Hello,

We run the therapy research unit of a rehabilitation hospital. We need a powered exoskeleton for both arms of a seated stroke patient, from the shoulder blade to the hand. It must move a limp arm, but also feel what the patient does himself and yield to it. Partner clinics would join us, so plan for ten a year.

Patients differ. Shoulder joints are 360 to 410 mm apart and 960 to 1,040 mm above the floor. Upper arms measure 255 to 300 mm, elbow to grip 340 to 370 mm, and upper arms are up to 310 mm round. Many cannot open a fist or push a hand through anything.

The arm should rise 140 degrees forward and 105 sideways, reach 40 behind the body and turn 45 outward at the side. The shoulder itself should rise 35 mm and come forward 50 mm. The elbow should bend 130 degrees with the palm up, and the forearm roll through 150. Shoulder and elbow should reach 120 degrees a second.

A limp arm weighs 4 kg, of which 1.5 kg bears on the hand. Patients also lean with 80 N on the upper arm support and on the hand grip, and nothing may break. Therapist and patient each need an emergency stop. After a stop a raised arm must sink no faster than 40 degrees a second.

The stand may cover 900 by 1,200 mm of floor, and our chair, 600 mm wide, must go in from the front. The whole should stay under 75 kg. It gets a 230 V socket and 1,000 W, and must suit IEC 60601-1. Our control computer has a B-coded M12 fieldbus lead.

This is a premium instrument, but tooling for ten a year would be hard to defend. We assume you have the usual instrument maker's shop and suppliers: castings, sheet metal, machining, mouldings, printing, welding, coating and electronics.

Kind regards

## Design

**What the patient's arm asks**

The worst limp-arm case is the longest arm, held level. The grip is then 310 + 376 = 686 mm from the shoulder centre and the upper cuff 128 mm. The limb alone asks 1.5 × 9.81 × 0.686 + 2.5 × 9.81 × 0.128 = 13 N m. The machine's own arm adds about 17 N m (estimated: 3.1 kg at 0.15 m, 2.3 kg at 0.57 m).

Leaning is worse: 80 N at the grip is 55 N m before any weight. I size the structure for leaning and the motors for the limp arm.

**Seven axes that follow a shoulder**

1. *Motors sit on the joints.* Motors in the stand would lighten the arms, but their cables would cross every shoulder axis, and friction that changes with pose would hide a weak patient's effort.

2. *Two axes move the shoulder girdle.* J1 lifts it about a fore-and-aft axis, 103 mm inside the shoulder centre. J2 brings it forward through a parallelogram with 150 mm bars that point outward. A plain pivot at J2 would push the shoulder 60 to 77 mm sideways over 25 degrees each way. The bars move it 65 mm forward and 60 mm back, and at most 25 mm sideways.

3. *Three axes meet in the shoulder centre.* J3 points back, J4 lies 58 degrees from it and J5 65 degrees from J4. A ring round the upper arm could replace one of them. For a 310 mm girth, 99 mm across, it would be some 160 mm outside. About 30 mm of that would stand between arm and ribs, and the hand would have to go through it.

4. *Forearm roll has no ring either.* Two 68 mm cranks carry a coupler whose hand shaft orbits the forearm. At −90 degrees the cranks line up with their pivots, inside the −93 to 79 degree travel. One double-sided belt therefore ties both cranks, the hand shaft and J7 together, on equal 18-tooth pulleys. A belt plate gives the first three a bearing behind their pulleys too.

**Feeling a weak push**

5. *A spring sits in every drive.* Motor current would be the cheap force signal, but gear friction spoils it. Each drive stacks a flat motor, strain wave gear, torsion spring and crossed roller bearing. Two encoder rings read the spring's twist. At the shoulder, about 2,800 N m/rad and 18 bits resolve 2.4 × 10⁻⁵ × 2,800 = 0.07 N m. Dowels in pockets limit the twist and carry the link if a spring breaks.

6. *Three drive sizes cover fourteen axes.*

| Axis | Asked for | Lasting / peak |
|---|---|---|
| J1 | 52 N m (estimated), less the balance spring | 34 / 57 N m |
| J2 | under 7 N m, girdle raised | 34 / 57 |
| J3, J4, J5 | about 35, 32 and 31 N m | 34 / 57 |
| J6 elbow | 1.5 × 9.81 × 0.376 + 2.3 × 9.81 × 0.26 = 11.4 N m | 13 / 26 |
| J7 roll | 9.81 × 1 × 0.068 = 0.7 N m, with 1 kg estimated on the orbit; a hand on the grip takes some off | 1.25 / 2.5 |

The shoulder motor gives 0.5 N m × 100 = 50 N m before losses; the gear's rating is 34. At 150 degrees a second it turns at 2,500 rpm.

7. *An extension spring helps J1.* Level, it pulls about 105 + 5.9 × 40 = 340 N at 53 mm, which is 18 N m. A larger drive would add mass to both carriages.

8. *The girdle's bearings take the leaning load.* Arm forward, J1 sees about 155 N m across its axis. On a 52 mm roller circle that is 2 × 155 / 0.052 = 6 kN, against 10.6 kN. Each free pivot of the parallelogram has two taper roller bearings, acting 19 mm apart: 155 / 0.019 = 8.2 kN if one pivot takes it all, against 14.6 kN.

**Fitting the next patient**

9. *Height runs on a lead screw.* Slots and bolts would leave somebody holding 31 kg of arms. A Tr12 × 3 screw climbs at 5 degrees and holds by friction. The lift has two profile rails and 100 mm of travel.

10. *Width and length are clamped by hand.* Each carriage slides 38 mm on the cross beam under one lever. Upper arm and forearm telescope and are clamped with screws.

11. *The arm is laid in.* A soft band and an open half shell hold the upper arm, each closed by one strap. Six-axis sensors carry the cuff rail and the hand bracket.

**A stand round a chair**

12. *Slotted aluminium profile.* A welded steel frame needs a jig and weighs more. Two side rails leave 720 mm for the chair, and both cross members lie behind it.

**Stopping without dropping**

13. *No brakes.* Fourteen would add mass and could trap a patient. Both stops act through two channels on a safety relay that opens two contactors in series. Relays on the boards then short the motor windings, so the arm sinks and can still be moved by hand.

14. *Supply.* An enclosed medical 48 V unit feeds two arms, each fused at 10 A: 2 × 10 × 48 = 960 W. Tray and lid have earth studs. The box also holds the M12 socket.

**Making ten a year**

- Links and housings: milled 6061. The cup and bearing seats are cut in one set-up, so they stay in line. Bars, cranks, forearm slider and belt plates are 7075.
- Hubs, gear flanges, gear housings and motor plates: turned, then drilled in jigs.
- Springs: 42CrMo4, turned, slotted and hardened.
- Bearing pins: 420 stainless, hardened and ground.
- Foot plate, lift plate, clamp plates, nut bars and clamp rings: cut by laser. Supply box: bent 5052 sheet.
- Covers, guards and hand brackets: sintered PA12, painted; no mould.
- Bought: motors, gears, bearings, encoders, force sensors, rails, belts, pulleys and supply modules.

**Cables**

One 4.5 mm trunk an arm runs from servo board to servo board, with a loop at each joint. The covers of J1 to J4 and of the elbow have keyholes open to the rim, so they lift off a plugged cable.

**Assembly and service**

1. Build floor frame, column, lift and supply box.
2. Build each drive into its link: bearing, hub, clamp ring, spring, gear, motor, board. Calibrate the spring.
3. Fit carriages and girdles; hook on the balance springs with the shoulder raised.
4. Add rear link, side link and upper arm, each by six hub screws.
5. Screw the cuff sensor to the elbow slider, slide that in and fit the cuffs. Add forearm, cranks and belt, then the coupler, which already carries the hand shaft with its sensor and bracket. Tighten the belt at the idler and clamp the upper crank's pulley last.
6. Lay the cables, sweep every joint, close the covers, the elbow's with its slider drawn out.

**Check against the brief**

- Shoulder spacing 346 to 422 mm, height 950 to 1,050, upper arm 245 to 310, elbow to grip 334 to 376: met.
- 310 mm girth: the straps should reach 350; to be tested. A thick arm lies up to 30 mm inside the joint line, because the rail has no sideways setting; it needs one, and the room for it has to be worked out.
- Laying the arm in: met at the upper arm, where both cuffs open. Missed at the hand: the therapist must open a clenched fist and pass the hand between bow and grip. For a closed fist, an open rest with a strap must take the bracket's place on the bow core; it has to bear the same 80 N, and its shape has to be worked out.
- Feeling a weak push: 0.07 N m is the sensor's step only; to be tested.
- Forward 160 and sideways 120 degrees: the axes allow it; clearance is to be tested on the machine.
- Behind the body: missed, about 25 degrees of 40; the lower cuff reaches J2's cover. Outward turn: missed, 32 of 45. J2's drive must move clear of the cuff, and J3's clear of J5's, so that J4 can turn past its stop at 138 degrees; the room for both has to be worked out.
- Shoulder rise: met, 51 mm, and 39 when drawn fully back. Forward 65 mm: met.
- Elbow: met, 150 degrees with the palm well up; about 130 at other rolls, where the controller must keep the links apart. Roll 172: met.
- Speed: rated 150 and 200 degrees a second; to be tested with a limp arm.
- Holding a limp arm: missed as a lasting hold at the longest settings. J3 reaches about 35 N m, and J1 about 46 with the girdle fully raised and the arm level. Both are within peak torque. For a lasting hold, J1's balance spring and posts must be laid out anew to give 46 − 34 = 12 N m more with the girdle raised, and at least 0.2 kg must come off the forearm: 0.2 × 9.81 × 0.57 = 1.1 N m at J3. That brings both only just to 34 N m on estimated masses, and J4 and J5 lie less than a tenth under it, so all four holds are to be worked out again with the finished arm weighed.
- Leaning: the drives give way. The lift plate, at about 6 × 360 / (0.113 × 0.012²) = 133 MPa between its holes, against 240 at yield, is the most stressed of the frame plates. The M4 screws of the upper guide rail on the cross beam are a weak spot: should they fail, an arm drops on the patient. An 80 mm beam would set its rails 40 mm apart and load these screws with 180 / 0.04 = 4.5 kN a carriage, on one or two of them. The beam is therefore 120 mm high: rails 80 mm apart halve the pull to 180 / 0.08 = 2.25 kN. What screws and slot nuts hold has still to be worked out. The whole load path is to be tested.
- Emergency stops for therapist and patient: met, one each.
- Sinking speed: missed, by estimate. The shoulder's three axes sink at about 30 degrees a second, but J1 sinks with them: at 46 N m against J3's 35 it adds 30 × 46 / 35 = 39, and 69 is over the 40 allowed. The boards' damping resistors must be smaller, their size worked out with the new balance spring and then tested.
- Floor 808 × 1,068 mm, chair space 720 mm: met in width. J2's drives hang 163 − 46 = 117 mm behind the shoulder centres, down to 806 mm at mid height, so I must ask you how high and thick the chair's back is.
- Mass about 57 kg, estimated: met, to be weighed.
- 230 V and M12 lead: met. Mains draw: with the supply's losses, both arms at 10 A would pass 1,000 W, so the controller holds them to 16 A together. With 48 W for the logic and an estimated efficiency of 88%, that is (16 × 48 + 48) / 0.88 = 927 W; to be tested. IEC 60601-1: not shown. It wants a fuse in each mains lead and the inlet has one, so a two-fuse inlet must replace it; insulation and leakage current are to be worked out, then tested.
- Ten a year without heavy tooling: met, no mould or casting pattern is needed, only drilling jigs.
- Price: not costed.

The model that follows doesn't yet have the open hand rest, the moved drives of J2 and J3, the new layout of the balance spring, the lighter forearm, the cuff rail's sideways setting, the smaller damping resistors or the two-fuse inlet. Its release waits for all of them, for the chair's measures, and for the sum on the guide rail's screws and slot nuts.

design.py (build123d, millimetres) builds the pieces and their assembly, and ends with product, the parts list, where each made piece names the folder of its shop programs. Its other words: bodies: what moves as one, the first standing still; joins: how the copies of a body hold; joints: a tree, each at 0 in the pose drawn; stops: copies that meet at the end of a range; loops: pins that close a linkage; couples: gears, screws, belts and cables; springs: their two ends; cables: drawn only; order: each copy with the way it comes from, and how far; show: about six seconds of the product at work; yearly: how many are made in a year; spec: the ratings, loads, sizes and flows of such a product; drives: what moves each axis; tools: tool points with their payload; tolerances: datums, sizes and fits that matter, by piece. Part 1 of 6:

FILE: design.py
"""A two-armed upper-body rehabilitation exoskeleton with fourteen series elastic axes."""

import math
from bisect import bisect
from collections import Counter, defaultdict
from functools import cache, partial
from itertools import accumulate
from typing import NamedTuple

from build123d import *


# ---------------------------------------------------------------- axes
SHOULDER_X, SHOULDER_Z = 181, 1000  # centre of the ball joint
ELEVATION_X, ELEVATION_Y = 78, 230  # output face of J1
PROTRACTION_X, PROTRACTION_Y, PROTRACTION_DROP = 90, 163, 92  # output face of J2
FOLLOWER = (58, 8)  # second pivot of the parallelogram: behind and outside J2
BAR, BAR_SWEEP = 150, 10  # bars of the parallelogram, and how far they point back
REAR_SPLAY = 20  # J3 points back and so far outward
REAR_BEND, SIDE_BEND = 58, 65  # from J3 to J4, and from J4 to J5
REAR_R, UPPER_R, SIDE_R = 139, 114, 74  # from the shoulder centre to the output faces of J3, J4 and J5
UPPER_ARM, ELBOW_R = 260, 71  # from J5 to J6, and from the arm's middle to the output face of J6
CRANK = 68  # radius on which the hand shaft orbits the forearm
PIVOT_OUT, PIVOT_UP, PIVOT_DOWN = 58, 47.5, -32.5  # the cranks' pivots, seen from the forearm's axis
SIDES = {"left": 1, "right": -1}
POSE = {"left": (7.5, 91, 9.5, -74, 19), "right": (5, 97, 7, -76.5, 15)}
# J3 to J5 together give 160 degrees of flexion, 120 of abduction, 60 of adduction and, with the arm raised forward, 80 of rotation each way.
# With the arm at the side it turns 32 outward and 51 inward, and of the axes' 45 of extension 25 are free: then the lower cuff reaches J2's cover.
# A shoulder rises 30 and sinks 10; both girdles can lie on their lower stops at once, at any spacing.
# The other ends don't all go together, and the controller keeps the links apart: the elbow bends 130 at any roll, 145 at none, and the
# full 150, with its stop pin the first thing to meet, once the palm is turned up 50 or more (65 with the shortest forearm). Each range is given alone
TRAVEL = {"elevation": (-10, 30), "protraction": (-25, 25), "rear": (-90, 110), "upper": (0, 138), "side": (-135, 77), "elbow": (-150, 0), "roll": (-93, 79)}
OVERRUN = 2  # from the controller's limit to the stop pin
GAP = 1  # between a housing and the link that it drives


# ---------------------------------------------------------------- the three series elastic drives
class Drive(NamedTuple):
    """Sizes of one drive. z runs from the housing's output face toward the motor; +x is the side on which the leads leave."""

    name: str
    bearing: tuple  # crossed roller bearing: bore, outside, width, rollers' circle, roller
    lip: float  # under the bearing
    lip_bore: float
    boss: float  # of the driven link, and the hub's shoulder
    hub_screw: tuple  # thread, length, circle, head's seat below the face
    pilot: float  # centres the spring
    dowel: tuple  # of the driven link: diameter, length
    twist: tuple  # the two dowels that hold the spring and stop its twist: length, and their pockets in the gear flange
    stop: tuple  # pin's diameter, length, radius
    ring: tuple  # clamp ring: bore, thickness, gap for the encoder's reader
    spring: tuple  # outside, thickness, hub, bore of the rim, screw circle, slot, wrap of a slot, share of the waves
    flange: tuple  # gear flange: rim, room for its screws' heads, their length
    ball: tuple  # the gear flange's sealed bearing: bore, outside, width
    gear: tuple  # strain wave gear: size, ratio, outside, spline's width, screw circle, pitch circle, length, screws, their length
    flex: tuple  # flexspline's boss: outside, bore, thickness, screw circle, screws, thread, their length
    screw: float  # thread of the spring's rim, the spline and the housing
    head: str  # of those screws
    cup: tuple  # the link's cup: bore, outside, screw circle, height, length of its dowel
    brim: tuple  # motor plate: its seat over the spline's, brim, top
    motor: tuple  # diameter, length, pilot, shaft, screw circle, thread, length of the screws

    @property
    def z_ring(self): return self.lip + self.bearing[2]
    @property
    def z_skirt(self): return self.z_ring + self.ring[1]
    @property
    def z_spring(self): return self.z_skirt + 0.5 + RIM_RING
    @property
    def z_flange(self): return self.z_spring + self.spring[1]
    @property
    def z_ball(self): return self.z_flange + self.flange[0] + self.flange[1]
    @property
    def z_lip(self): return self.z_ball + self.ball[2]
    @property
    def z_flex(self): return self.z_lip + BALL_LIP
    @property
    def z_top(self): return self.z_flex + self.gear[6]
    @property
    def z_spline(self): return self.z_top - self.gear[3]
    @property
    def z_brim(self): return self.z_spline + self.brim[0]
    @property
    def z_hat(self): return self.z_top + self.flange[1] + 0.2
    @property
    def z_motor(self): return self.z_hat + self.brim[2]
    @property
    def z_hub(self): return self.lip - RECESS
    @property
    def z_dowel(self): return self.z_flange + TWIST_REACH - self.twist[0]
    @property
    def rim_dowel_hole(self): return max(tight([self.screw]), 2)  # no reamer is smaller
    @property
    def lead_r(self): return self.cup[0] / 2 + 1.5
    @property
    def spline_angles(self): return spaced(self.gear[7], 180 / self.gear[7])
    @property
    def flex_angles(self): return spaced(self.flex[4], 180 / self.flex[4])


SHOULDER = Drive("Shoulder", (40, 65, 10, 52, 3.8), 4, 53, 47, (4, 35, 25, 10), 12, (4, 10), (16, 4.7), (5, 14, 27.5), (57, 3, 12), (70, 8, 33, 59, 64.5, 2.3, 230, 1), (2.5, 2, 10), (35, 44, 5),
                 (20, 100, 70, 6, 62, 50.8, 14, 12, 12), (32, 16, 3, 24, 8, 4, 8), 3, "Button", (75, 87, 81, 36, 10), (2.5, 3, 4), (60, 28, 22, 8, 34, 3, 8))
ELBOW = Drive("Elbow", (30, 55, 10, 42.1, 3.8), 3, 43, 37, (3, 30, 19, 8), 10, (3, 10), (14, 3.6), (4, 10, 23), (47, 3, 12), (58, 6, 25, 47, 52.5, 1.8, 240, 1), (2.5, 2, 8), (30, 37, 4),
              (17, 120, 60, 5, 54, 43.2, 12.5, 8, 10), (27, 11, 2, 19.5, 8, 4, 6), 3, "Button", (63, 75, 69, 31, 10), (2, 3, 3.5), (45, 19, 16, 6, 26, 3, 8))
WRIST = Drive("Wrist", (20, 36, 8, 27.7, 3), 2.5, 29, 25, (2, 20, 13, 3.5), 6, (2, 6), (8, 2.4), (3, 6, 14.6), (31, 2, 8), (38, 3, 17, 30, 34, 1.3, 240, 0.4), (2.5, 2.4, 5), (15, 21, 4),
              (8, 50, 30, 4.5, 25.5, 20.3, 14, 6, 8), (12.5, 5, 2, 9, 6, 2, 5), 2, "Cap", (42, 51, 46.5, 28, 6), (2, 5, 3), (32, 14, 10, 4, 17, 2, 6))
SPIRAL_WAVES = {1: 0.07, 3: 0.05, 4: 0.025}  # on a spring's slots: they make its arms thick where they bend, and thin where they only pull
RECESS, LEAD_IN, SLIP, RELIEF = 1.5, 0.5, 0.04, 0.5  # depth of a pilot, chamfer at a seat, what comes off a pilot's diameter, room beside a spring's arms
RELIEF_OVER = 0.6  # that room is so much wider than the bore of the rim
GEAR_FIT, DOWEL_PLAY = 0.01, 0.05  # of the pilots that centre a gear; of a dowel in the piece that comes off it
RIM_RING, BALL_LIP, TWIST_REACH, RIM_DOWEL = 1, 0.8, 2, 6  # the encoder ring under a spring's rim; between the flange's bearing and the gear; of a dowel into its pocket; length
PILOT_PLAY, SEAT_GRIP, PRESS = 0.02, 0.01, 0.04  # of a driven link on the hub; of a seat on a ball bearing; of a pin in a reamed hole
DOWEL_OVER, DOWEL_GRIP = 0.01, {2: 0.01, 3: 0.02, 4: 0.02, 5: 0.02}  # a dowel is m6, and its hole is reamed under size
NIP, CLAMP_GAP = 0.15, 0.4  # a bearing's ring stands so far proud of what it is clamped to; under the flange that presses it
HUB_ANGLES = (45, 90, 135, 225, 270, 315)  # two groups of three; the link's dowel stands at 0, the spring's two at 0 and 180
SIX = (30, 90, 150, 210, 270, 330)
THREE = (60, 180, 300)
TWO = (0, 180)
CUP_SCREW, CUP_THREAD, CUP_DOWEL = 20, 11.5, 60  # length of the housing's screws, depth of their holes; its dowel stands so far from the lead, to the left or the right
LEAD_NOTCH, LEAD_SLOT = 5, 2.5  # way of the encoder's lead, which is laid in with its plug on
COVER_ANGLES, COVER_GAP = (135, 225), 22  # a cover's screws; its ring is open so wide for the cables
CLEAR = {2: 2.4, 2.5: 2.9, 3: 3.4, 4: 4.5, 5: 5.5, 6: 6.6, 8: 9}  # ISO 273 medium
COUNTERBORE = {2: 4.4, 3: 6.5, 4: 8, 5: 10, 6: 11}
PITCH = {2: 0.4, 2.5: 0.45, 3: 0.5, 4: 0.7, 5: 0.8, 6: 1, 8: 1.25, 10: 1.5}
BOARD_L, BOARD_W, BOARD_T, BOARD_CORNER, BOARD_PITCH = 50, 38, 1.6, 6, 42  # servo board
BOARD_LIFT, WRIST_BOARD_LIFT = 3, 20
TRUNK_X, MOTOR_X, PIN_PITCH, PEG = 6, -8.5, 2.5, (1.7, 7.18)  # first pins of its sockets; their pegs: hole, ahead of the last pins
ENCODER_SOCKET, FORCE_SOCKET, HALL_SOCKET, SOCKET_H = (-9.2, 20.3), (-15.2, -10), (-15.2, 11), 4.3  # upright sockets of the sensors
WRIST_BOARD_ANGLES, WRIST_TAIL = (60, 120, 240, 300), 60
TRUNK, TRUNK_HOLE, TRUNK_NECK, TRUNK_Z, TRUNK_Y = 4.5, 5, 4, 55, 7  # the cable that runs from board to board, and its keyholes
TIE_X = {"elevation": 58.5, "protraction": 58.5, "rear": 58.5, "upper": 71, "elbow": 14}  # where a tie stops it inside a cover

# ---------------------------------------------------------------- girdle
HOUSING_R = 46
CARRIAGE_FOOT, CARRIAGE_T, CARRIAGE_HALF, CARRIAGE_WAIST = 250, 18, 30, (20, 116)  # the waist leaves room for the spring and the following bar: half-width, to
SPACING = (-8, 30)  # travel of a carriage
CLAMP_PLATE, CLAMP_PLATE_SCREW = (13, 3), 22  # how far it runs past its lever, thickness; from the middle
BALANCE_ARM, BALANCE_ANGLE, BALANCE_FOOT, EAR_R = 58, 25, (-201, -53), 9  # the balance spring's post on the upright, below the level; that on the carriage
BALANCE, POST = (3.5, 24), (12.5, 7, 11, 10)  # the spring's wire and outside; its posts: seat to groove, groove, body, stud
UPRIGHT_T, UPRIGHT_SIDES, DISC_R = 20, (-41, -4), 36
UPRIGHT_SCREWS = [(y, z) for y in (-47, -36.5, -26) for z in (8, 28)]  # in the base's rear face
FOLLOWER_LOBE = 15
BAR_T, BAR_EYE, BAR_DISC, BAR_HALF, FOLLOWER_HALF, BAR_SLOT = 24, 22, 34, 18, 12, 14
PIVOT_BEARING, PIVOT_RINGS, PIVOT_SHOULDER = (15, 35, 11.75), (10, 11, 27.1, 31.8), 30  # taper roller bearing 30202; widths of cup and cone, the raceway's ends; bore between two cups
PIVOT_SHANK, PIVOT_HEAD, PIVOT_GUSSET, PIVOT_SEAL = 17, (19, 2.5), 0.6, 0.3  # its pin's pressed length, head and the gusset under it; sheet of its sealing ring
APRON, APRON_CORNER, COUPLER_T = 46, 20, 20
COUPLER_SCREWS = [(along, y) for along in (9, 27) for y in (-32, 32)]

# ---------------------------------------------------------------- ball joint
REAR_DISC_T, NECK, TAIL_FROM, TAIL_END, TAIL_SKEW = 14, (-4, 34), 58, 100, 12
FLARE = [(0, 37.5, 0), (7, 38, 0), (15, 40.5, 0.5), (24, 43.5, 1), (36, 44, 1)]  # J4's cup: height, radius, shift to the front
FLUTE_ANGLES, FLUTE_R, FLUTE_Z, FLUTE_LEAN = (-60, 0, 60), 39.5, 13, 9  # flats between its screw ribs
REAR_CLOCK = 22.5  # turn of the screw pattern in the J3 disc
LINK_R, LINK_T, LINK_BOSS, LINK_EDGE, LINK_BEND = 37, 16, 3, 2.5, (12, 8)  # the bend's radii: inside, outside
LID_R, LID_T, LID_END, CAP_D = 30, 2, 46, 35
LID_SCREWS, LID_END_SCREWS = [(-25, 0), (-6, 24), (-6, -24)], [(-52, 16), (-52, -16)]  # from J4, and from J5
LINK_MARKS = [(-87, -10), (-66, -12), (-26, -15), (-91, -29)]  # tapped holes in the side link's edges
COVER_WALL = 2.2
# covers: height over the output face, half-width, reach to the front, reach to the tail
DRIVE_COVER = [(36, 45.5, 45.5, 64), (50, 45.3, 45.3, 66), (62, 43.5, 43, 64), (74, 39.5, 38.5, 56), (84, 34, 33.5, 45), (87, 33.3, 33.3, 41.5), (102, 33.3, 33.3, 39)]
UPPER_COVER = [(10, 44.5, 45.5, 65), (24, 45.8, 45.5, 72), (36, 45.8, 45.5, 77), (52, 45.3, 45, 80), (64, 43.5, 42.5, 77), (76, 39.5, 38, 62), (86, 34, 33.5, 45), (89, 33.3, 33.3, 41.5), (104, 33.3, 33.3, 39)]
UPPER_SEAM = (-2, 36, -66, 12)  # the skirt's edge falls from the first point to the second
UPPER_GROOVE, UPPER_VENTS, UPPER_VENT_D = (23, 38, 43.6), [(44, 44), (44, 28)], 2  # on each side of the skirt: along the tail, top, floor; along the tail, height
SIDE_COVER = [(26, 46, 46, 72), (42, 46.5, 47.5, 72), (58, 46, 49, 71.5), (74, 43, 47, 65), (85, 37, 41, 47), (88, 35, 38.5, 43), (100, 34, 37.5, 42)]
SIDE_GROOVES, GROOVE_W, GROOVE_R = [(121, 40, 60), (139, 28, 36)], 1.5, 45.6  # on each side of the J5 cover: angle, from, to; width, radius of their floor
SIDE_DISC, SIDE_DISC_Z = (46, 1), 99  # the metal disc in that cover's end: diameter, thickness; its seat
COVER_FULL, SIDE_FULL, COVER_EDGE = 2.7, 3, 3

# ---------------------------------------------------------------- upper arm
BEAM_HALF, BEAM_LEDGE, BEAM_TOP, BEAM_TOP_HALF, BEAM_END, BEAM_EDGE = 46, 26, 68, 12, 172, 4
BEAM_RIDGE = (28, 58)  # between the two facets of each side
BEAM_RAMP = (50, 20, 72)  # the J5 cover's seam: where it turns, on what radius, and where it reaches the ridge
BEAM_CUT = (18, 142)  # its end is square so far out, then slants back to here
CHANNEL_FROM, CHANNEL_WALL, CHANNEL_R, SLIDE_PLAY = 48, 3.7, 7, 0.1
CLAMP_X, CLAMP_Z = (131, 159), 14
BEAM_SCREW = (44, 33, 51)  # of the J5 cover, in a lug
WINDOW, WINDOW_HALF, WINDOW_KEYHOLE = (45, 64), 14, (53, 15.5)  # for the trunk, which is pushed into a keyhole at its side and tied above it
UPPER_ARM_TRAVEL = (-15, 50)
SLIDER_HALF, SLIDER_L, SLIDER_WALL, SLIDER_FLOOR, ELBOW_HALF = 38, 195, 6, 5.5, 40
ELBOW_BOARD_X, ELBOW_SCREW_X, ELBOW_EXIT, KEEPER_SEAT = -82, -60, (27, 56), 5
ELBOW_COVER = [(-163, (37.5, 36), (24, 57), (10, 66)), (-72, (37.5, 36), (24, 57), (10, 66)), (-34, (40, 50), (33, 66), (25, 72.5))]  # along; half-width and height of wall, ridge and top
CUFF_X, CUFF_SENSOR, SENSOR_FLANGE, STANDOFF = 137, (36, 18, 26, 14), (44, 3), (26, 10)  # sensor: diameter, length, screw circles
RAIL_X, RAIL_HALF, RAIL_T, RAIL_SLOTS, RAIL_SLOT, RAIL_HOLE_X = (66, 224), 14, 9, (108, 168), (20, 4.5, 3), 85  # slots in its edges: length, width, depth
RAIL_BOSS, RAIL_SEAT = 17, 4  # radius round the standoff; depth of its screws' heads
UPPER_CUFF, LOWER_CUFF, CUFF_SCREWS = (50, 106), (187, 217), (78, 96, 194, 210)
BAND_R, BAND_T, BAND_WRAP, BAND_FLAT = 42, 2.5, (-120, 70), (44, 12, 14)  # soft upper cuff, as it lies on a slim arm; its flat on the rail: height, half-width, corner
SADDLE, PAD_T = (21, 52, 4), 3  # half-width, radius of its hollow, thickness
CUFF_R, CUFF_WALL, CUFF_WRAP, CUFF_FLATS, CUFF_SCREW_Y = 54, 4, 135, (25, 14), 7  # lower shell: outside, sheet, wrap, straight ends in front and behind; its screws stand before the rail's middle
CUFF_BAR, CUFF_SLOT, CUFF_CORNERS = 4, 22, (3, 1)  # width of the bar at each of its ends and of the slot beside it; the slot's length; radii of shell and slot
STRAP_FRONT = 44  # how far the strap stands before the shell's middle
STRAP_W, STRAP_T, EYE_T, LOOP_WIRE, LOOP_STEP = {"Upper": 38, "Lower": 20}, 2, 1.5, 2.5, 20  # a buckle loop's bars lie so many degrees apart
TAB_WRAP = 35  # from the lower shell to its loop: room for the seams of two eyes

# ---------------------------------------------------------------- forearm and hand; distances run from the elbow
FOREARM_T, FOREARM_DISC, FOREARM_HALF, FOREARM_END = 24, 35, 30, 117
TONGUE_HALF, TONGUE_T, TONGUE_FROM, TONGUE_SCREWS, FOREARM_TRAVEL = 18, 10, 56, (62, 79), (-12, 30)
FIXED_BAR, LOWER_CRANK, UPPER_CRANK, BELT_PLATE, COUPLER_Z = 135, 162, 171, 180, 214
BOSS_R, ROOT_T, BOSS_T, HAND_EYE, CRANK_R, CRANK_T, CRANK_BELLY = 12, 26, 16, 25, 8.5, 8, (50, 10)
ROOT_L = {"Lower": ROOT_T, "Upper": 18}  # the upper boss is short, and so passes the cuff's sensor at every length of forearm
WRIST_BEARING, COLLAR, END_FLOAT = (10, 19, 5), 12.5, 0.1  # 6800
BELT_PITCH, BELT_W, BELT_TEETH, BELT_FACES = 5, 20, 73, (-0.57, 0.57)  # 5MGT with teeth on both sides; its faces from the pitch line
PULLEY_TEETH, PULLEY_FACE, BELT_Z, DRIVE_SHAFT = 18, 21, 197.5, 8
CLAMP_HUB, CLAMP_SLIT, CLAMP_SCREW = (26, 5.7), 1, (8.25, 4)  # of the upper crank's pulley; its screw, from the axis and from the slit
ROLL_X, ROLL_Y = 43.7, 10  # J7, seen from the hand shaft: the belt has whole teeth from crank to crank, and on to the hand
IDLER_TEETH, IDLER_AT, IDLER_THROW, IDLER_POST, IDLER_FLANGE = 14, (25, -24.4), 1.8, (10, 14, 5), (25, 0.7)  # on an eccentric post: its shank, head and head's height
BELT_PLATE_T, PILLARS, PILLAR_D, PILLAR_SUNK, PILLAR_SEAT, PILLAR_LOBE = 6, [(13.5, 17.5), (74, 10)], 10, 1, 6.2, 6.5  # pillars, seen from the hand shaft; their screws' heads in the coupler
IDLER_LOBE, GUARD_ROOM, GUARD_WALL, GUARD_SEAM = 9.5, 5.6, 1.5, 0.3  # the belt's guard stands so far outside the belt plate, 0.8 off the teeth
WRIST_COVER = [(25, 38.5, 30, 33), (45, 39, 31, 35), (66, 38.5, 31, 35), (76, 33.5, 28, 31), (82.5, 24, 21, 22)]
WRIST_GROOVE = (1.5, 0.8)  # across the cover's face, for the lead: width, depth
WRIST_SCREW_Y, WRIST_TIE, FOREARM_CLIP_Z = 33, (24, -20, 47), 118
HAND_Z, HAND_SENSOR, BLOCK_PIN_Z = 307, (30, 18, 19), 6.5
BLOCK = (57, 76, 26, 22)  # the sensor's block: from and to a radius, width, length
CORE = (31, 39, 23, 297, 350)  # the plate in the bow: from and to a radius, half-width, from and to
BOW = [(42, 25), (11, 49.5), (-36, 49), (-36, 45), (8, 45), (27, 19)]  # half of the bow's section
BOW_Z, BOW_TIP, BOW_SCREW_Y, BOW_BOSS = (297, 366), (332, 359), 18, 13
GRIP_D, GRIP_X, GRIP_Z = 20, -22, 346

# ---------------------------------------------------------------- stand: 40-series profile with 8 mm slots
CELL, SLOT, SLOT_LIP, SLOT_DEEP, SLOT_WIDE, CORE_HOLE, END_THREAD = 40, 8.2, 4.5, 12.2, 20, 6.8, 24
FLOOR_Z, FLOOR_W, RAIL_Y, FEET_Y, CAP_T = 30, 800, (-380, 680), (-350, 560), 4
BEAM_L, BEAM_DROP = 320, 190  # cross beam, three cells high: length, and its middle below the shoulders
COLUMN_DROP, REAR_MEMBER_Y, FOOT_PLATE, FOOT_SCREW_X = 135, 640, (160, 15, 300), 62  # foot plate: width, thickness, length
GUIDE, GUIDE_HOLE, GUIDE_PITCH = (300, 15, 11), (4.5, 7.5, 5.3), 60  # profile rail 15, ISO 12090: length, size, waist; its holes
GUIDE_H, RUNNER, RUNNER_SCREWS = 28, (61.4, 39.4, 34, 4.3), 26  # its runner block: top; length, steel body, width, gap under it; screws
PLATE_T, LIFT_PLATE, LIFT_RUNNERS, LIFT_TRAVEL = 12, (144, 436), (276, 412), (-50, 50)
LIFT_X, LEAD_SCREW, NUT_DROP, JOURNAL_DROP = 58, (12, 3, 240), 262, 348  # Tr12 x 3
NUT_BLOCK, JOURNAL_BLOCK, LEAD_NUT, JOURNAL = (28, 82, 30), (34, 56, 18), (20, 28, 5), 8
BOX, BOX_Z, BOX_T, BOX_LIP, BOX_SCREW_Y = (300, 340, 85), 370, 1.5, 24, (-152, 64)  # supply box behind the column
LID_SCREW_Y, LID_SCREW_Z, VENT_W, EDGE_BREAK = 110, 18, 4, 0.3
SUPPLY, SUPPLY_Y, SUPPLY_HOLES = (218, 105, 63.5), -82, (150, 50)
MODULE_Y, LUG, LUG_T = (100, 15), 5, 3  # two rows of bought blocks
MODULES = {"Fused terminals": ((44, 36, 28), [(-105, MODULE_Y[0])]), "Contactor": ((45, 44, 57), [(-30, MODULE_Y[0]), (40, MODULE_Y[0])]), "Brake chopper": ((40, 40, 24), [(108, 105), (108, 58)]),
           "Logic buffer": ((110, 70, 55), [(-65, MODULE_Y[1])]), "Safety relay": ((100, 23, 60), [(75, MODULE_Y[1])])}  # size and places
INLET_X, SOCKET_X, EARTH_X, PANEL_Z, INLET_CUT, SOCKET_HOLE = -85, 0, -130, 40, (47.5, 27.5), 16.2  # in the lower wall; IEC 60320 C14
GLAND_X, GLAND_Z, GLAND_HOLE, STOP_GLAND_X, RESET_X = (62, -62), 70, 12.2, (110, 70), 128  # trunks and reset button in the upper wall, stop leads in the lower
# The therapist's stop is taken to the desk or held; the patient's lies under a foot. Box, its height, mushroom, its top, and where they lie
STOP_BUTTONS = {"Stop station": ((68, 53, 40, 92), (480, -200)), "Foot stop": ((85, 58, 94, 100), (110, -330))}
STOP_GLAND = (13.5, 18)

# The carriages' bought clamping lever
CLAMPING_LEVER_L = 63  # lever length, from the axis to the tip
CLAMPING_LEVER_D = 8  # thread diameter
CLAMPING_LEVER_STUD = 16  # stud length below the seat
CLAMPING_LEVER_HUB = 18.5  # hub diameter
CLAMPING_LEVER_COLLAR = 13  # diameter of the insert's seat
CLAMPING_LEVER_SEAT = 6  # height of the insert below the hub
CLAMPING_LEVER_HH = 26  # height of the hub's top over the seat
CLAMPING_LEVER_H = 39  # height of the lever's tip over the seat
CLAMPING_LEVER_LIFT = 3.5  # lift that frees the teeth

CLIP_Z, CLIP_EYE, LEAD, WIRE = 610, (8, 3.5), 1.5, 2.5  # the trunk's clips on the column; thin cables

UP = (Align.CENTER, Align.CENTER, Align.MIN)
CUT = Mode.SUBTRACT


# ================================================================ helpers
def polar(r, angle):
    return r * math.cos(math.radians(angle)), r * math.sin(math.radians(angle))


def round_of(d, angles):
    return Locations(*(polar(d / 2, a) for a in angles))


def tight(dowel):
    return round(dowel[0] - DOWEL_GRIP[dowel[0]], 2)


def spaced(count, first=0):
    return [first + 360 * k / count for k in range(count)]


def rod(d, z0, z1, mode=Mode.ADD):
    """A cylinder from z0 to z1 at each current location."""
    with Locations((0, 0, min(z0, z1))):
        Cylinder(d / 2, abs(z1 - z0), align=UP, mode=mode)


def bore(d, z0, z1):
    rod(d, z0, z1, CUT)


def sink(d, z, way, size=LEAD_IN):
    """A 45 degree chamfer on the mouth at z of a hole that opens toward way."""
    with Locations(Location((0, 0, z), (0 if way < 0 else 180, 0, 0))):
        Cone(d / 2 + size, d / 2, size, align=UP, mode=CUT)


def block(x0, x1, y0, y1, z0, z1, mode=Mode.ADD):
    with Locations(((x0 + x1) / 2, (y0 + y1) / 2, (z0 + z1) / 2)):
        Box(abs(x1 - x0), abs(y1 - y0), abs(z1 - z0), mode=mode)


def outline(points, plane=Plane.XY):
    """A sketch through points (u, v), or (u, v, radius) at a rounded corner."""
    area = sum(p[0] * q[1] - q[0] * p[1] for p, q in zip(points, [*points[1:], points[0]]))
    with BuildSketch() as sketch:
        Polygon(*(p[:2] for p in (points if area > 0 else points[::-1])), align=None)
        for p in points:
            if len(p) > 2 and p[2]:
                fillet(sketch.vertices().sort_by_distance((p[0], p[1], 0))[0], p[2])
    return plane * sketch.sketch


def both(half):
    """An outline that is symmetric about its first axis, from its upper half."""
    return [*half, *((p[0], -p[1], *p[2:]) for p in half[::-1])]


def left_and_right(half):
    """An outline that is symmetric about its second axis, from its right half."""
    return [*half, *((-p[0], *p[1:]) for p in half[::-1])]


def hull(discs, z=0):
    """A sketch stretched round discs (x, y, radius), listed anticlockwise; a disc of negative radius presses it in from outside."""
    pairs = list(zip(discs, [*discs[1:], discs[0]]))
    ways = [math.degrees(math.atan2(b[1] - a[1], b[0] - a[0]) - math.acos((a[2] - b[2]) / math.dist(a[:2], b[:2]))) for a, b in pairs]
    on = lambda disc, angle: Vector(disc[:2]) + polar(disc[2], angle)
    with BuildSketch(Plane.XY.offset(z)) as sketch:
        with BuildLine():
            for k, (a, b) in enumerate(pairs):
                ThreePointArc(on(a, ways[k - 1]), on(a, ways[k - 1] + (ways[k] - ways[k - 1]) % math.copysign(360, a[2]) / 2), on(a, ways[k]))
                Line(on(a, ways[k]), on(b, ways[k]))
        make_face()
    return sketch.sketch


def keyhole(r, points, blend, z=0):
    """A sketch of a disc and a polygon that leaves it, blended where they meet."""
    with BuildSketch(Plane.XY.offset(z)) as sketch:
        Circle(r)
        add(outline(points))
        fillet([v for v in sketch.vertices() if abs(math.hypot(v.X, v.Y) - r) < 1e-4 and abs(v.Y) > 1e-4], blend)
    return sketch.sketch


def slot(a, b, width, plane=Plane.XY):
    return hull([(*a, width / 2), (*b, width / 2)]).moved(plane.location)


def sector(r0, r1, a0, a1, z=0):
    with BuildSketch(Plane.XY.offset(z)) as sketch:
        with BuildLine():
            ThreePointArc(polar(r1, a0), polar(r1, (a0 + a1) / 2), polar(r1, a1))
            Line(polar(r1, a1), polar(r0, a1))
            ThreePointArc(polar(r0, a1), polar(r0, (a0 + a1) / 2), polar(r0, a0))
            Line(polar(r0, a0), polar(r1, a0))
        make_face()
    return sketch.sketch


def turned(points):
    """Revolves a section of (diameter, z) into the current part."""
    revolve(outline([(d / 2, z) for d, z in points], Plane.XZ), Axis.Z)


def facing(at, way):
    """A location whose z axis points along way."""
    return Plane(origin=at, z_dir=way).location


def cross_hole(at):
    """Gives the current part the hole of a spring pin, along y."""
    with Locations(facing(at, (0, 1, 0))):
        bore(SPRING_PIN, -20, 20)


def mirrored(part):
    with BuildPart() as twin:
        add(part)
        mirror(about=Plane.XZ, mode=Mode.REPLACE)
    return twin.part


def cover_section(z, half, front, tail, full):
    """A cover's outline at height z: an ellipse in front, and a fuller curve toward the tail at +x."""
    edges = []
    for reach, power in ((tail, full[1]), (-front, full[0])):
        turns = [k * math.pi / 400 for k in range(401)]
        fine = [Vector(reach * abs(math.sin(t)) ** (2 / power) * (0 < k < 400), half * math.copysign(abs(math.cos(t)) ** (2 / power), math.cos(t)), z) for k, t in enumerate(turns)]
        run = [0, *accumulate((b - a).length for a, b in zip(fine, fine[1:]))]
        spots = [(bisect(run, s := run[-1] * k / 12) - 1, s) for k in range(1, 12)]
        points = [fine[0], *(fine[i] + (fine[i + 1] - fine[i]) * ((s - run[i]) / (run[i + 1] - run[i])) for i, s in spots), fine[-1]]
        ways = [Vector(way * reach, 0, 0).normalized() * (run[-1] / 12) for way in (1, -1)]
        edges.append(Edge.make_spline(points, ways, parameters=list(range(13)), scale=False))
    return Wire(edges)


def even(rows, count=32):
    """Rows at even steps, on curves that pass through the given ones and never overshoot them."""
    steps = [math.hypot(b[0] - a[0], max(abs(v - u) for u, v in zip(a[1:], b[1:]))) for a, b in zip(rows, rows[1:])]
    rates = [[(v - u) / h for u, v in zip(a, b)] for a, b, h in zip(rows, rows[1:], steps)]
    slopes = [rates[0], *([2 * p * q / (p + q) if p * q > 0 else 0 for p, q in zip(a, b)] for a, b in zip(rates, rates[1:])), rates[-1]]
    out = []
    for i in range(count):
        s, k = i * sum(steps) / (count - 1), 0
        while k < len(steps) - 1 and s > steps[k]:
            s, k = s - steps[k], k + 1
        t, h = s / steps[k], steps[k]
        out.append([(1 + 2 * t) * (1 - t) ** 2 * a + t * (1 - t) ** 2 * h * p + t * t * (3 - 2 * t) * b + t * t * (t - 1) * h * q for a, b, p, q in zip(rows[k], rows[k + 1], slopes[k], slopes[k + 1])])
    return out


def dome(rows, wall=0.0, full=(2, COVER_FULL), edge=COVER_EDGE):
    """A cover's smooth body through its rows, with a rounded top edge; with wall, the room inside, which is open below."""
    if wall:
        slope = lambda k, i: (rows[min(k + 1, len(rows) - 1)][i] - rows[max(k - 1, 0)][i]) / (rows[min(k + 1, len(rows) - 1)][0] - rows[max(k - 1, 0)][0])
        rows = [(r[0] - (k == 0) - wall * (k == len(rows) - 1), *(r[i] - wall * math.hypot(1, slope(k, i)) for i in (1, 2, 3))) for k, r in enumerate(rows)]
    top, edge = rows[-1], edge - wall
    if edge > 0:
        rows = [*rows[:-1], *((top[0] - edge + polar(edge, a)[1], *(v - edge + polar(edge, a)[0] for v in top[1:])) for a in (0, 35, 70))]
    return Solid.make_loft([cover_section(*r, full) for r in even(rows)])


# ================================================================ standard parts
CAP_HEADS = {2: (3.8, 1.5), 3: (5.5, 2.5), 4: (7, 3), 5: (8.5, 4), 6: (10, 5), 8: (13, 6)}
BUTTON_HEADS = {2.5: (4.7, 1.4, 1.5), 3: (5.7, 1.65, 2), 4: (7.6, 2.2, 2.5), 5: (9.5, 2.75, 3), 6: (10.5, 3.3, 4), 8: (14, 4.4, 5)}
STANDARD = {"Cap": "ISO4762", "Button": "ISO7380", "Countersunk": "ISO10642", "Set": "ISO4026"}
SUNK, CLINCH_HOLE, SPRING_PIN = 2.24, 4.2, 3  # a countersunk head's diameter, in threads; for an M3 clinch nut; diameter


@cache
def make_screw(kind, d, length):
    shank = [(0, -length), (0.78 * d, -length), (d, -length + 0.11 * d)]
    if kind == "Cap":
        (head, key), top = CAP_HEADS[d], d
        crown = [(d, 0), (head, 0), (head, 0.9 * d), (0.91 * head, d)]
    elif kind == "Button":
        head, top, key = BUTTON_HEADS[d]
        crown = [(d, 0), (head, 0), (head, 0.15 * top), (0.9 * head, 0.4 * top), (0.68 * head, 0.75 * top), (0.42 * head, top)]
    else:
        top, key = 0, 0.6 * d if kind == "Countersunk" else d / 2
        crown = [(d, -(SUNK - 1) * d / 2), (SUNK * d, 0)] if kind == "Countersunk" else [(d, 0)]
    with BuildPart() as screw:
        turned([*shank, *crown, (0, top)])
        with BuildSketch(Plane.XY.offset(top)):
            RegularPolygon(key / 2, 6, major_radius=False)
        extrude(amount=-0.55 * (top or d), mode=CUT)
    return screw.part


@cache
def make_ring(inside, outside, length):
    """Washers, shims and spacers."""
    with BuildPart() as ring:
        rod(outside, 0, length)
        bore(inside, 0, length)
    return ring.part


@cache
def make_dowel(d, length):
    with BuildPart() as dowel:
        rod(d + DOWEL_OVER, 0, length)
        chamfer(dowel.edges().filter_by(GeomType.CIRCLE), 0.1 * d)
    return dowel.part


@cache
def make_nut(d, across, height):
    with BuildPart() as nut:
        with BuildSketch():
            RegularPolygon(across / 2, 6, major_radius=False)
        extrude(amount=height)
        bore(d, 0, height)
    return nut.part


@cache
def make_ball_ring(size, outer):
    d, od, width = size
    race = round(d + 0.32 * (od - d), 1)
    with BuildPart() as ring:
        turned([(race + 0.1, 0), (od - 0.6, 0), (od, 0.3), (od, width - 0.3), (od - 0.6, width), (race + 0.1, width)] if outer else [(d, 0), (race, 0), (race, width), (d, width)])
    return ring.part


@cache
def make_lock_nut():
    """ISO 10511, M3."""
    with BuildPart() as nut:
        add(make_nut(3, 5.5, 2.4))
        turned([(3, 2.4), (5.2, 2.4), (4.4, 4), (3, 4)])
    return nut.part


@cache
def make_clinch_nut():
    with BuildPart() as nut:
        turned([(3, -0.9), (CLINCH_HOLE, -0.9), (CLINCH_HOLE, 0), (6.3, 0), (6.3, 1.5), (3, 1.5)])
    return nut.part


@cache
def make_cable_tie():
    """Drawn tight round the trunk, which runs along y; behind a cover's wall it takes a pull off the plug."""
    r, width, thick, head = TRUNK / 2, 2.5, 1, (5, 4.7, 3.6)
    with BuildPart() as tie:
        with Locations((-r - thick / 2, 0, -r - head[2] / 2)):
            Box(*head)
            fillet(tie.edges().filter_by(Axis.Z), head[0] / 5)
            fillet(tie.faces().sort_by(Axis.Z)[0].edges(), thick / 3)
            Box(2 * thick, width + 0.6, head[2], mode=CUT)
            Box(thick, width, head[2])
        with BuildSketch(Plane.XZ):
            for size, mode in ((r + thick, Mode.ADD), (r, CUT)):
                Circle(size, mode=mode)
                Rectangle(size, size, align=Align.MAX, mode=mode)
        extrude(amount=width / 2, both=True)
    return tie.part


@cache
def make_spring_pin(length):
    """ISO 8752, as it sits in its hole."""
    with BuildPart() as pin:
        rod(SPRING_PIN, -length / 2, length / 2)
        chamfer(pin.edges().filter_by(GeomType.CIRCLE), 0.6, 0.3)
        bore(0.6 * SPRING_PIN, -length, length)
        block(-0.18, 0.18, -SPRING_PIN, 0, -length, length, CUT)
    return pin.part


@cache
def make_cable_clip():
    """A nylon P-clip for the trunk, on an M3 screw."""
    with BuildPart() as clip:
        block(-4, CLIP_EYE[0] - 1, -4, 4, 0, 2)
        with Locations(Location((CLIP_EYE[0], 0, CLIP_EYE[1]), (90, 0, 0))):
            rod(TRUNK + 2.5, -4, 4)
            bore(TRUNK + 0.1, -4, 4)
        bore(CLEAR[3], 0, 2)
    return clip.part


# ================================================================ bought parts of a drive
@cache
def make_roller_ring(drive, outer):
    d, od, width, circle, roller = drive.bearing
    low, mid, high, v = width / 2 - 0.707 * roller, width / 2, width / 2 + 0.707 * roller, 1.414 * roller
    with BuildPart() as ring:
        if outer:
            turned([(circle + 0.5, 0), (od - 1, 0), (od, 0.5), (od, width - 0.5), (od - 1, width), (circle + 0.5, width), (circle + 0.5, high), (circle + 0.5 + v, mid), (circle + 0.5, low)])
        else:  # the row of rollers is one ridge on this ring
            turned([(d + 1, 0), (circle - 0.5, 0), (circle - 0.5, low), (circle, low), (circle + v, mid), (circle, high), (circle - 0.5, high), (circle - 0.5, width), (d + 1, width), (d, width - 0.5), (d, 0.5)])
    return ring.part


@cache
def make_circular_spline(drive):
    _, _, od, _, circle, teeth, *_ = drive.gear
    with BuildPart() as spline:
        rod(od - GEAR_FIT, drive.z_spline, drive.z_top)
        chamfer(spline.edges().filter_by(GeomType.CIRCLE), 0.3)
        bore(teeth + 0.1, drive.z_spline, drive.z_top)
        with round_of(circle, drive.spline_angles):
            bore(CLEAR[drive.screw], drive.z_spline, drive.z_top)
    return spline.part


@cache
def make_flexspline(drive):
    boss, hole, thick, circle, _, thread, _ = drive.flex
    d, low = drive.gear[5] - 0.3, drive.z_flex
    with BuildPart() as cup:
        turned([(hole, low), (boss, low), (boss, low + 0.8), (d - 2.4, low + 0.8), (d - 0.4, low + 1.8), (d - 0.4, drive.z_spline - 0.5), (d, drive.z_spline), (d, drive.z_top),
                (d - 1.4, drive.z_top), (d - 1.4, low + 2), (d - 2.8, low + 1.3), (boss, low + 1.3), (boss, low + thick), (hole, low + thick)])
        with round_of(circle, drive.flex_angles):
            bore(CLEAR[thread], low, low + thick)
    return cup.part


@cache
def make_wave_generator(drive):
    d, shaft, low, top = drive.gear[5] - 1.8, drive.motor[3], drive.z_spline, drive.z_top - 0.3
    with BuildPart() as plug:
        turned([(0, low), (d, low), (d, top), (0.93 * d, top), (0.93 * d, top - 2), (0.79 * d, top - 2), (0.79 * d, top), (2 * shaft, top), (2 * shaft, drive.z_top + 1.5), (0, drive.z_top + 1.5)])
        with BuildSketch(Plane.XY.offset(low)):  # bore with a flat
            Circle((shaft + PILOT_PLAY) / 2)
            split(bisect_by=Plane.YZ.offset(0.4 * shaft + SLIP / 2), keep=Keep.BOTTOM)
        extrude(amount=drive.gear[3] + 2, mode=CUT)
    return plug.part


@cache
def make_motor_stator(drive):
    """A flat brushless motor's flange, wound stator and rear cover, with Hall sensors, encoder and thermistor."""
    d, length, pilot, shaft, circle, thread, _ = drive.motor
    face, back = drive.z_motor, drive.z_motor + length
    with BuildPart() as stator:
        turned([(shaft + 2.2, face - 2), (pilot - GEAR_FIT, face - 2), (pilot - GEAR_FIT, face), (d, face), (d, back - 1), (d - 2, back), (0, back), (0, back - 2), (0.6 * d, back - 2), (0.6 * d, face + 7), (shaft + 2.2, face + 7)])
        with round_of(circle, THREE):
            bore(thread, face, face + 6.5)
        if drive is SHOULDER:  # tapped holes for a board
            with round_of(BOARD_PITCH, (90, 270)):
                bore(3, back - 8, back)
        if drive is ELBOW:  # encoder cap
            rod(29, back, back + 14)
            chamfer(stator.edges().group_by(Axis.Z)[-1], 1)
    return stator.part


@cache
def make_motor_rotor(drive):
    d, length, _, shaft, *_ = drive.motor
    with BuildPart() as rotor:
        turned([(0, drive.z_spline), (shaft, drive.z_spline), (shaft, drive.z_top + 1.5), (shaft + 2.1, drive.z_top + 1.5), (shaft + 2.1, drive.z_motor + 7.1), (0.6 * d - 1, drive.z_motor + 7.1),
                (0.6 * d - 1, drive.z_motor + length - 2.1), (0, drive.z_motor + length - 2.1)])
        block(0.4 * shaft, shaft, -shaft, shaft, drive.z_spline, drive.z_top + 1.5, CUT)
    return rotor.part


@cache
def make_encoder_ring(drive):
    with BuildPart() as ring:
        rod(drive.boss + 4, drive.z_ring + 0.5, drive.z_skirt)
        bore(drive.boss + 0.05, drive.z_ring, drive.z_skirt)
    return ring.part


@cache
def make_rim_ring(drive):
    """Under the spring's rim. The reader sees both rings: their difference is the spring's twist, and so the torque."""
    return make_ring(drive.spring[3] + 1, drive.spring[0], RIM_RING)


@cache
def make_encoder_reader(drive):
    with BuildPart() as reader:
        block(drive.boss / 2 + 2.5, drive.cup[0] / 2 - 1.5, -drive.ring[2] / 2, drive.ring[2] / 2, drive.z_ring + 0.3, drive.z_skirt - 0.2)
    return reader.part


@cache
def make_gear_seal(drive):
    """An O-ring of 1 mm cord."""
    with BuildPart() as seal:
        Torus(drive.gear[2] / 2 + 0.5, 0.5)
    return seal.part


# ================================================================ made parts of a drive
@cache
def make_output_hub(drive):
    """Carries the bearing's inner ring; the driven link clamps that ring against its shoulder."""
    seat, pilot, face, top = drive.bearing[0] - 0.01, drive.pilot - GEAR_FIT, drive.z_hub + NIP, drive.z_spring + RECESS - 0.2
    with BuildPart() as hub:
        turned([(0, face), (seat - 1, face), (seat, face + 0.5), (seat, drive.z_ring), (drive.boss, drive.z_ring), (drive.boss, drive.z_skirt), (drive.spring[2], drive.z_skirt),
                (drive.spring[2], drive.z_spring), (pilot, drive.z_spring), (pilot, top - 0.3), (pilot - 0.6, top), (0, top)])
        with round_of(drive.hub_screw[2], HUB_ANGLES):
            bore(CLEAR[drive.hub_screw[0]], drive.z_hub, drive.z_spring)
        with round_of(drive.hub_screw[2], [0]):
            bore(drive.dowel[0] + DOWEL_PLAY, drive.z_hub, drive.z_hub + drive.dowel[1] / 2 + 1)
        with round_of(drive.hub_screw[2], TWO):
            bore(tight(drive.dowel), drive.z_dowel - 1, drive.z_spring)
    return hub.part


@cache
def make_clamp_ring(drive):
    """Presses the bearing's outer ring; the encoder's reader lies in its gap."""
    inside, thick, gap = drive.ring
    with BuildPart() as ring:
        rod(drive.cup[0] - 0.4, 0, thick)
        bore(inside, 0, thick)
        block(0, drive.cup[0], -gap / 2, gap / 2, 0, thick, CUT)
    return ring.part


def spring_slot(drive, start=0):
    """The middle line of a spring's slot, from the hub out to the rim."""
    _, _, hub, rim, _, width, wrap, waves = drive.spring
    first, last = (hub + width) / 2, (rim - width) / 2
    share = lambda t: t + waves * sum(size * math.sin(2 * math.pi * count * t) for count, size in SPIRAL_WAVES.items())
    with BuildLine(mode=Mode.PRIVATE) as spiral:
        Spline(*(polar(first + (last - first) * share(k / 32), start + wrap * k / 32) for k in range(33)))
    return spiral.edges()[0]


@cache
def make_torsion_spring(drive):
    """Hub and rim, joined by the three spiral arms that three slots leave.

    Shoulder, elbow and wrist: 2800, 1150 and 145 N m a radian; 810, 790 and 710 MPa at the peak torque, 480, 390 and 360 at the rated.
    """
    od, thick, _, rim, circle, width, *_ = drive.spring
    with BuildPart() as spring:
        rod(od, 0, thick)
        with BuildSketch():
            for start in THREE:
                SlotArc(spring_slot(drive, start), width)
        extrude(amount=thick, mode=CUT)
        bore(rim + RELIEF_OVER, thick - RELIEF, thick)
        bore(drive.pilot, 0, thick)
        with round_of(drive.hub_screw[2], HUB_ANGLES):
            bore(drive.hub_screw[0], 0, thick)
        with round_of(drive.hub_screw[2], TWO):
            bore(drive.dowel[0] + DOWEL_PLAY, 0, thick)
        with round_of(circle, SIX):
            bore(drive.screw, 0, thick)
        with round_of(circle, TWO):
            bore(drive.screw + DOWEL_PLAY, 0, thick)
    return spring.part


@cache
def make_gear_flange(drive):
    """Runs in a bearing of its own, and takes the flexspline's torque out to the spring's rim.

    The hub's two dowels meet their pockets at 77, 36 and 4.3 N m at shoulder, elbow and wrist, and carry the link if a spring should break.
    With all plays and positions 0.08 against them they still clear at the peak torque.
    """
    od, circle, (_, hole, thick, _, _, thread, length) = drive.spring[0], drive.spring[4], drive.flex
    low, top, step, neck, spigot = drive.z_flange, drive.z_flex, drive.ball[0] + 1.5, drive.ball[0] - GEAR_FIT, hole - GEAR_FIT
    with BuildPart() as flange:
        turned([(0, low), (od, low), (od, low + drive.flange[0]), (step, low + drive.flange[0]), (step, drive.z_ball - 0.2), (neck, drive.z_ball - 0.2), (neck, top - 0.4), (neck - 0.8, top),
                (spigot, top), (spigot, top + RECESS - 0.3), (spigot - 0.6, top + RECESS), (0, top + RECESS)])
        with round_of(circle, SIX):
            bore(CLEAR[drive.screw], low, top)
        with round_of(circle, TWO):
            bore(drive.rim_dowel_hole, low, top)
        with round_of(drive.hub_screw[2], TWO):
            bore(drive.twist[1], low, low + TWIST_REACH + 0.3)
        with round_of(drive.flex[3], drive.flex_angles):
            bore(thread, top + thick - length - 3.2 * PITCH[thread], top)
    return flange.part

@cache
def make_gear_housing(drive):
    """Seats the circular spline and, in line with it, the sealed bearing that closes the grease room; its skirt centres in the link's cup and presses the clamp ring.

    A lip keeps that bearing from the flexspline, and the gear flange's step keeps it from coming out the other way.
    """
    cup, outside, circle, rim, dowel = drive.cup
    skirt, room, throat, od, seat = cup - GEAR_FIT, drive.spring[0] + 1.4, drive.gear[5] + 1.5, drive.gear[2], drive.ball[1] - SEAT_GRIP
    with BuildPart() as housing:
        turned([(room, drive.z_skirt), (skirt - 0.6, drive.z_skirt), (skirt, drive.z_skirt + 0.3), (skirt, rim + CLAMP_GAP), (outside, rim + CLAMP_GAP), (outside, drive.z_brim), (od + 0.6, drive.z_brim), (od, drive.z_brim - 0.3),
                (od, drive.z_spline), (throat, drive.z_spline), (throat, drive.z_flex), (drive.ball[1] - 2, drive.z_flex), (drive.ball[1] - 2, drive.z_lip), (seat, drive.z_lip), (seat, drive.z_ball + 0.4),
                (seat + 0.8, drive.z_ball), (room, drive.z_ball)])
        with round_of(drive.gear[4], drive.spline_angles):
            bore(drive.screw, drive.z_top - drive.gear[8] - 2, drive.z_spline)
        with round_of(circle, SIX):
            bore(CLEAR[drive.screw], rim, drive.z_brim)
        with round_of(circle, (CUP_DOWEL, -CUP_DOWEL)):
            bore(drive.screw + DOWEL_PLAY, rim, rim + dowel / 2 + 1)
        extrude(slot((drive.lead_r, 0), (outside, 0), LEAD_SLOT, Plane.XY.offset(rim)), drive.z_brim - rim, mode=CUT)
        if drive is SHOULDER:  # for the cover
            with Locations(*(cover_screw(a) for a in COVER_ANGLES)):
                bore(2.5, -8.2, 0)
    return housing.part


def cover_screw(angle):
    """The seat of a cover's screw, level with the gear housing's flange."""
    return facing((*polar(SHOULDER.cup[1] / 2 + 1.8, angle), (SHOULDER.cup[3] + SHOULDER.z_brim) / 2), (*polar(1, angle), 0))


@cache
def make_motor_plate(drive):
    """Centres the motor on the circular spline, and closes that side of the grease room with an O-ring."""
    od, low, pilot, hat = drive.gear[2], drive.z_brim, drive.motor[2], drive.gear[2] + 3
    with BuildPart() as plate:
        turned([(od + 2.8, low), (drive.cup[1], low), (drive.cup[1], low + drive.brim[1]), (hat, low + drive.brim[1]), (hat, drive.z_motor - 0.5), (hat - 1, drive.z_motor), (pilot, drive.z_motor),
                (pilot, drive.z_hat), (od, drive.z_hat), (od, low + 0.8), (od + 2.8, low + 0.8)])
        with round_of(drive.cup[2], SIX):
            bore(CLEAR[drive.screw], low, low + drive.brim[1])
        with round_of(drive.motor[4], THREE):
            bore(CLEAR[drive.motor[5]], drive.z_hat, drive.z_motor)
        if drive is WRIST:
            with round_of(BOARD_PITCH, WRIST_BOARD_ANGLES):
                bore(3, low, low + drive.brim[1])
    return plate.part


def board_outline():
    w, l, c = BOARD_W / 2, BOARD_L / 2, BOARD_CORNER
    return both([(w, l - c), (w - c, l), (c - w, l), (-w, l - c)])


@cache
def make_servo_board():
    with BuildPart() as board:
        extrude(outline(board_outline()), BOARD_T)
        with round_of(BOARD_PITCH, (90, 270)):
            bore(3.2, 0, BOARD_T)
        d, ahead = PEG
        sockets = [(MOTOR_X - ahead, 0, 3), *((TRUNK_X + PIN_PITCH + ahead, way * TRUNK_Y, 4) for way in (1, -1))]
        with Locations(*((x, y + way * (pins - 1) * PIN_PITCH / 2) for x, y, pins in sockets for way in (1, -1))):
            bore(d, 0, BOARD_T)
    return board.part


def span(joint):
    return TRAVEL[joint][1] - TRAVEL[joint][0]


def middle(joint):
    return sum(TRAVEL[joint]) / 2


@cache
def cup_room(drive, joint, stop_at, tails=(0,)):
    """What a link gives up to house a drive: lip, bearing seat, bore, screw and dowel holes, the lead's notch and the stop pin's slot."""
    cup, _, circle, rim, dowel = drive.cup
    od, floor, half = drive.bearing[1], drive.z_ring - NIP, span(joint) / 2 + OVERRUN
    with BuildPart() as room:
        turned([(0, -1), (drive.lip_bore, -1), (drive.lip_bore, drive.lip), (od, drive.lip), (od, floor - LEAD_IN), (od + 2 * LEAD_IN, floor), (cup, floor), (cup, rim - LEAD_IN), (cup + 2 * LEAD_IN, rim), (0, rim)])
        with round_of(circle, [tails[0] + a for a in SIX]):
            rod(drive.screw, rim - CUP_THREAD, rim)
        with round_of(circle, [tails[0] + a for a in (CUP_DOWEL, -CUP_DOWEL, 180 + CUP_DOWEL, 180 - CUP_DOWEL)[:2 * len(tails)]]):
            rod(tight([drive.screw]), rim - dowel / 2 - 1, rim)
        with round_of(2 * drive.lead_r, tails):
            rod(LEAD_NOTCH, drive.z_ring + 1, rim)
        with BuildSketch():
            with BuildLine(mode=Mode.PRIVATE) as arc:
                CenterArc((0, 0), drive.stop[2], stop_at - half, 2 * half)
            SlotArc(arc.edges()[0], drive.stop[0] + 0.6)
        extrude(amount=drive.lip)
    return room.part


def stop_pin_foot(drive):
    return drive.lip - 0.5 - drive.stop[1]


def output_boss(drive, back, pins, clock=0):
    """Gives the current part a driven link's boss, pilot, six counterbored holes from its back, dowel hole and stop pin holes."""
    thread, _, circle, seat = drive.hub_screw
    rod(drive.boss, -GAP, drive.lip)
    bore(drive.bearing[0] + PILOT_PLAY, drive.z_hub, drive.lip)
    sink(drive.bearing[0] + PILOT_PLAY, drive.lip, 1, 0.3)
    with round_of(circle, [clock + a for a in HUB_ANGLES]):
        bore(CLEAR[thread], back, drive.z_hub)
        if back < -seat:
            bore(COUNTERBORE[thread], back, -seat)
    with round_of(circle, [clock]):
        bore(tight(drive.dowel), drive.z_hub - drive.dowel[1] / 2 - 1, drive.z_hub)
    with round_of(2 * drive.stop[2], pins):
        bore(tight(drive.stop), stop_pin_foot(drive) - 1, -GAP)


# ================================================================ girdle, drawn for the left side
ELEVATION_PIN = 180 + middle("elevation")  # where each stop pin stands in its link
PROTRACTION_PIN = 180
REAR_PIN = 180 - middle("rear")
UPPER_PIN = 180 - middle("upper") + 90
SIDE_PIN = 180 + middle("side")
ELBOW_PIN = 180 - middle("elbow")
ROLL_PIN = 0
RIM = SHOULDER.cup[3]
BALANCE_HEAD, EAR_Z = polar(BALANCE_ARM, 270 - BALANCE_ANGLE), 2 * POST[0] - GAP
RUNNER_HOLES = [(i * RUNNER_SCREWS / 2, j * RUNNER_SCREWS / 2) for i in (1, -1) for j in (1, -1)]
CARRIAGE_SCREWS = [(x + up * CELL - BEAM_DROP, y) for up in (1, -1) for x, y in RUNNER_HOLES]
UNDER_CARRIAGE = Plane(origin=(-CARRIAGE_FOOT, 0, RIM - CARRIAGE_T / 2), x_dir=(0, 0, 1), z_dir=(-1, 0, 0)).location
LEVER_X = CARRIAGE_T / 2 + GUIDE_H + CELL / 2


@cache
def make_carriage():
    """Houses J1; its foot is screwed to two runner blocks, and has an ear for the balance spring on either side."""
    (waist, low), (ear_x, ear_y), front = CARRIAGE_WAIST, BALANCE_FOOT, RIM - CARRIAGE_T
    with BuildPart() as carriage:
        rod(2 * HOUSING_R, 0, RIM)
        fillet(carriage.edges().group_by(Axis.Z)[0], 3)
        extrude(keyhole(HOUSING_R, both([(0, waist), (-low, waist, 12), (-low - 12, CARRIAGE_HALF, 6), (-CARRIAGE_FOOT, CARRIAGE_HALF)]), 12, front), CARRIAGE_T)
        ears = [(ear_x + 2 * EAR_R, CARRIAGE_HALF), (ear_x + EAR_R, CARRIAGE_HALF, 6), (ear_x + EAR_R, EAR_R - ear_y, 8),
                (ear_x - EAR_R, EAR_R - ear_y, 8), (ear_x - EAR_R, CARRIAGE_HALF, 6), (ear_x - 2 * EAR_R, CARRIAGE_HALF)]
        extrude(outline(both(ears), Plane.XY.offset(EAR_Z)), RIM - EAR_Z)
        with Locations((ear_x, ear_y), (ear_x, -ear_y)):
            bore(8, EAR_Z, RIM)
        with Locations(*CARRIAGE_SCREWS):
            bore(CLEAR[4], front, RIM)
            bore(COUNTERBORE[4], front, front + 2)
        with Locations(*(UNDER_CARRIAGE * Pos(0, way * CLAMP_PLATE_SCREW) for way in (1, -1))):
            bore(6, -13, 0)
        add(cup_room(SHOULDER, "elevation", 180, (180,)), mode=CUT)
    return carriage.part


@cache
def make_clamp_plate():
    """Reaches from the carriage's foot under the cross beam, where a lever clamps it."""
    end, thick = CLAMP_PLATE
    with BuildPart() as plate:
        extrude(outline(both([(-CARRIAGE_T / 2, CARRIAGE_HALF, 2), (LEVER_X + end, CARRIAGE_HALF, 4)])), thick)
        with Locations((0, CLAMP_PLATE_SCREW), (0, -CLAMP_PLATE_SCREW)):
            bore(CLEAR[6], 0, thick)
        with Locations((LEVER_X, 0)):
            bore(CLEAR[8], 0, thick)
    return plate.part
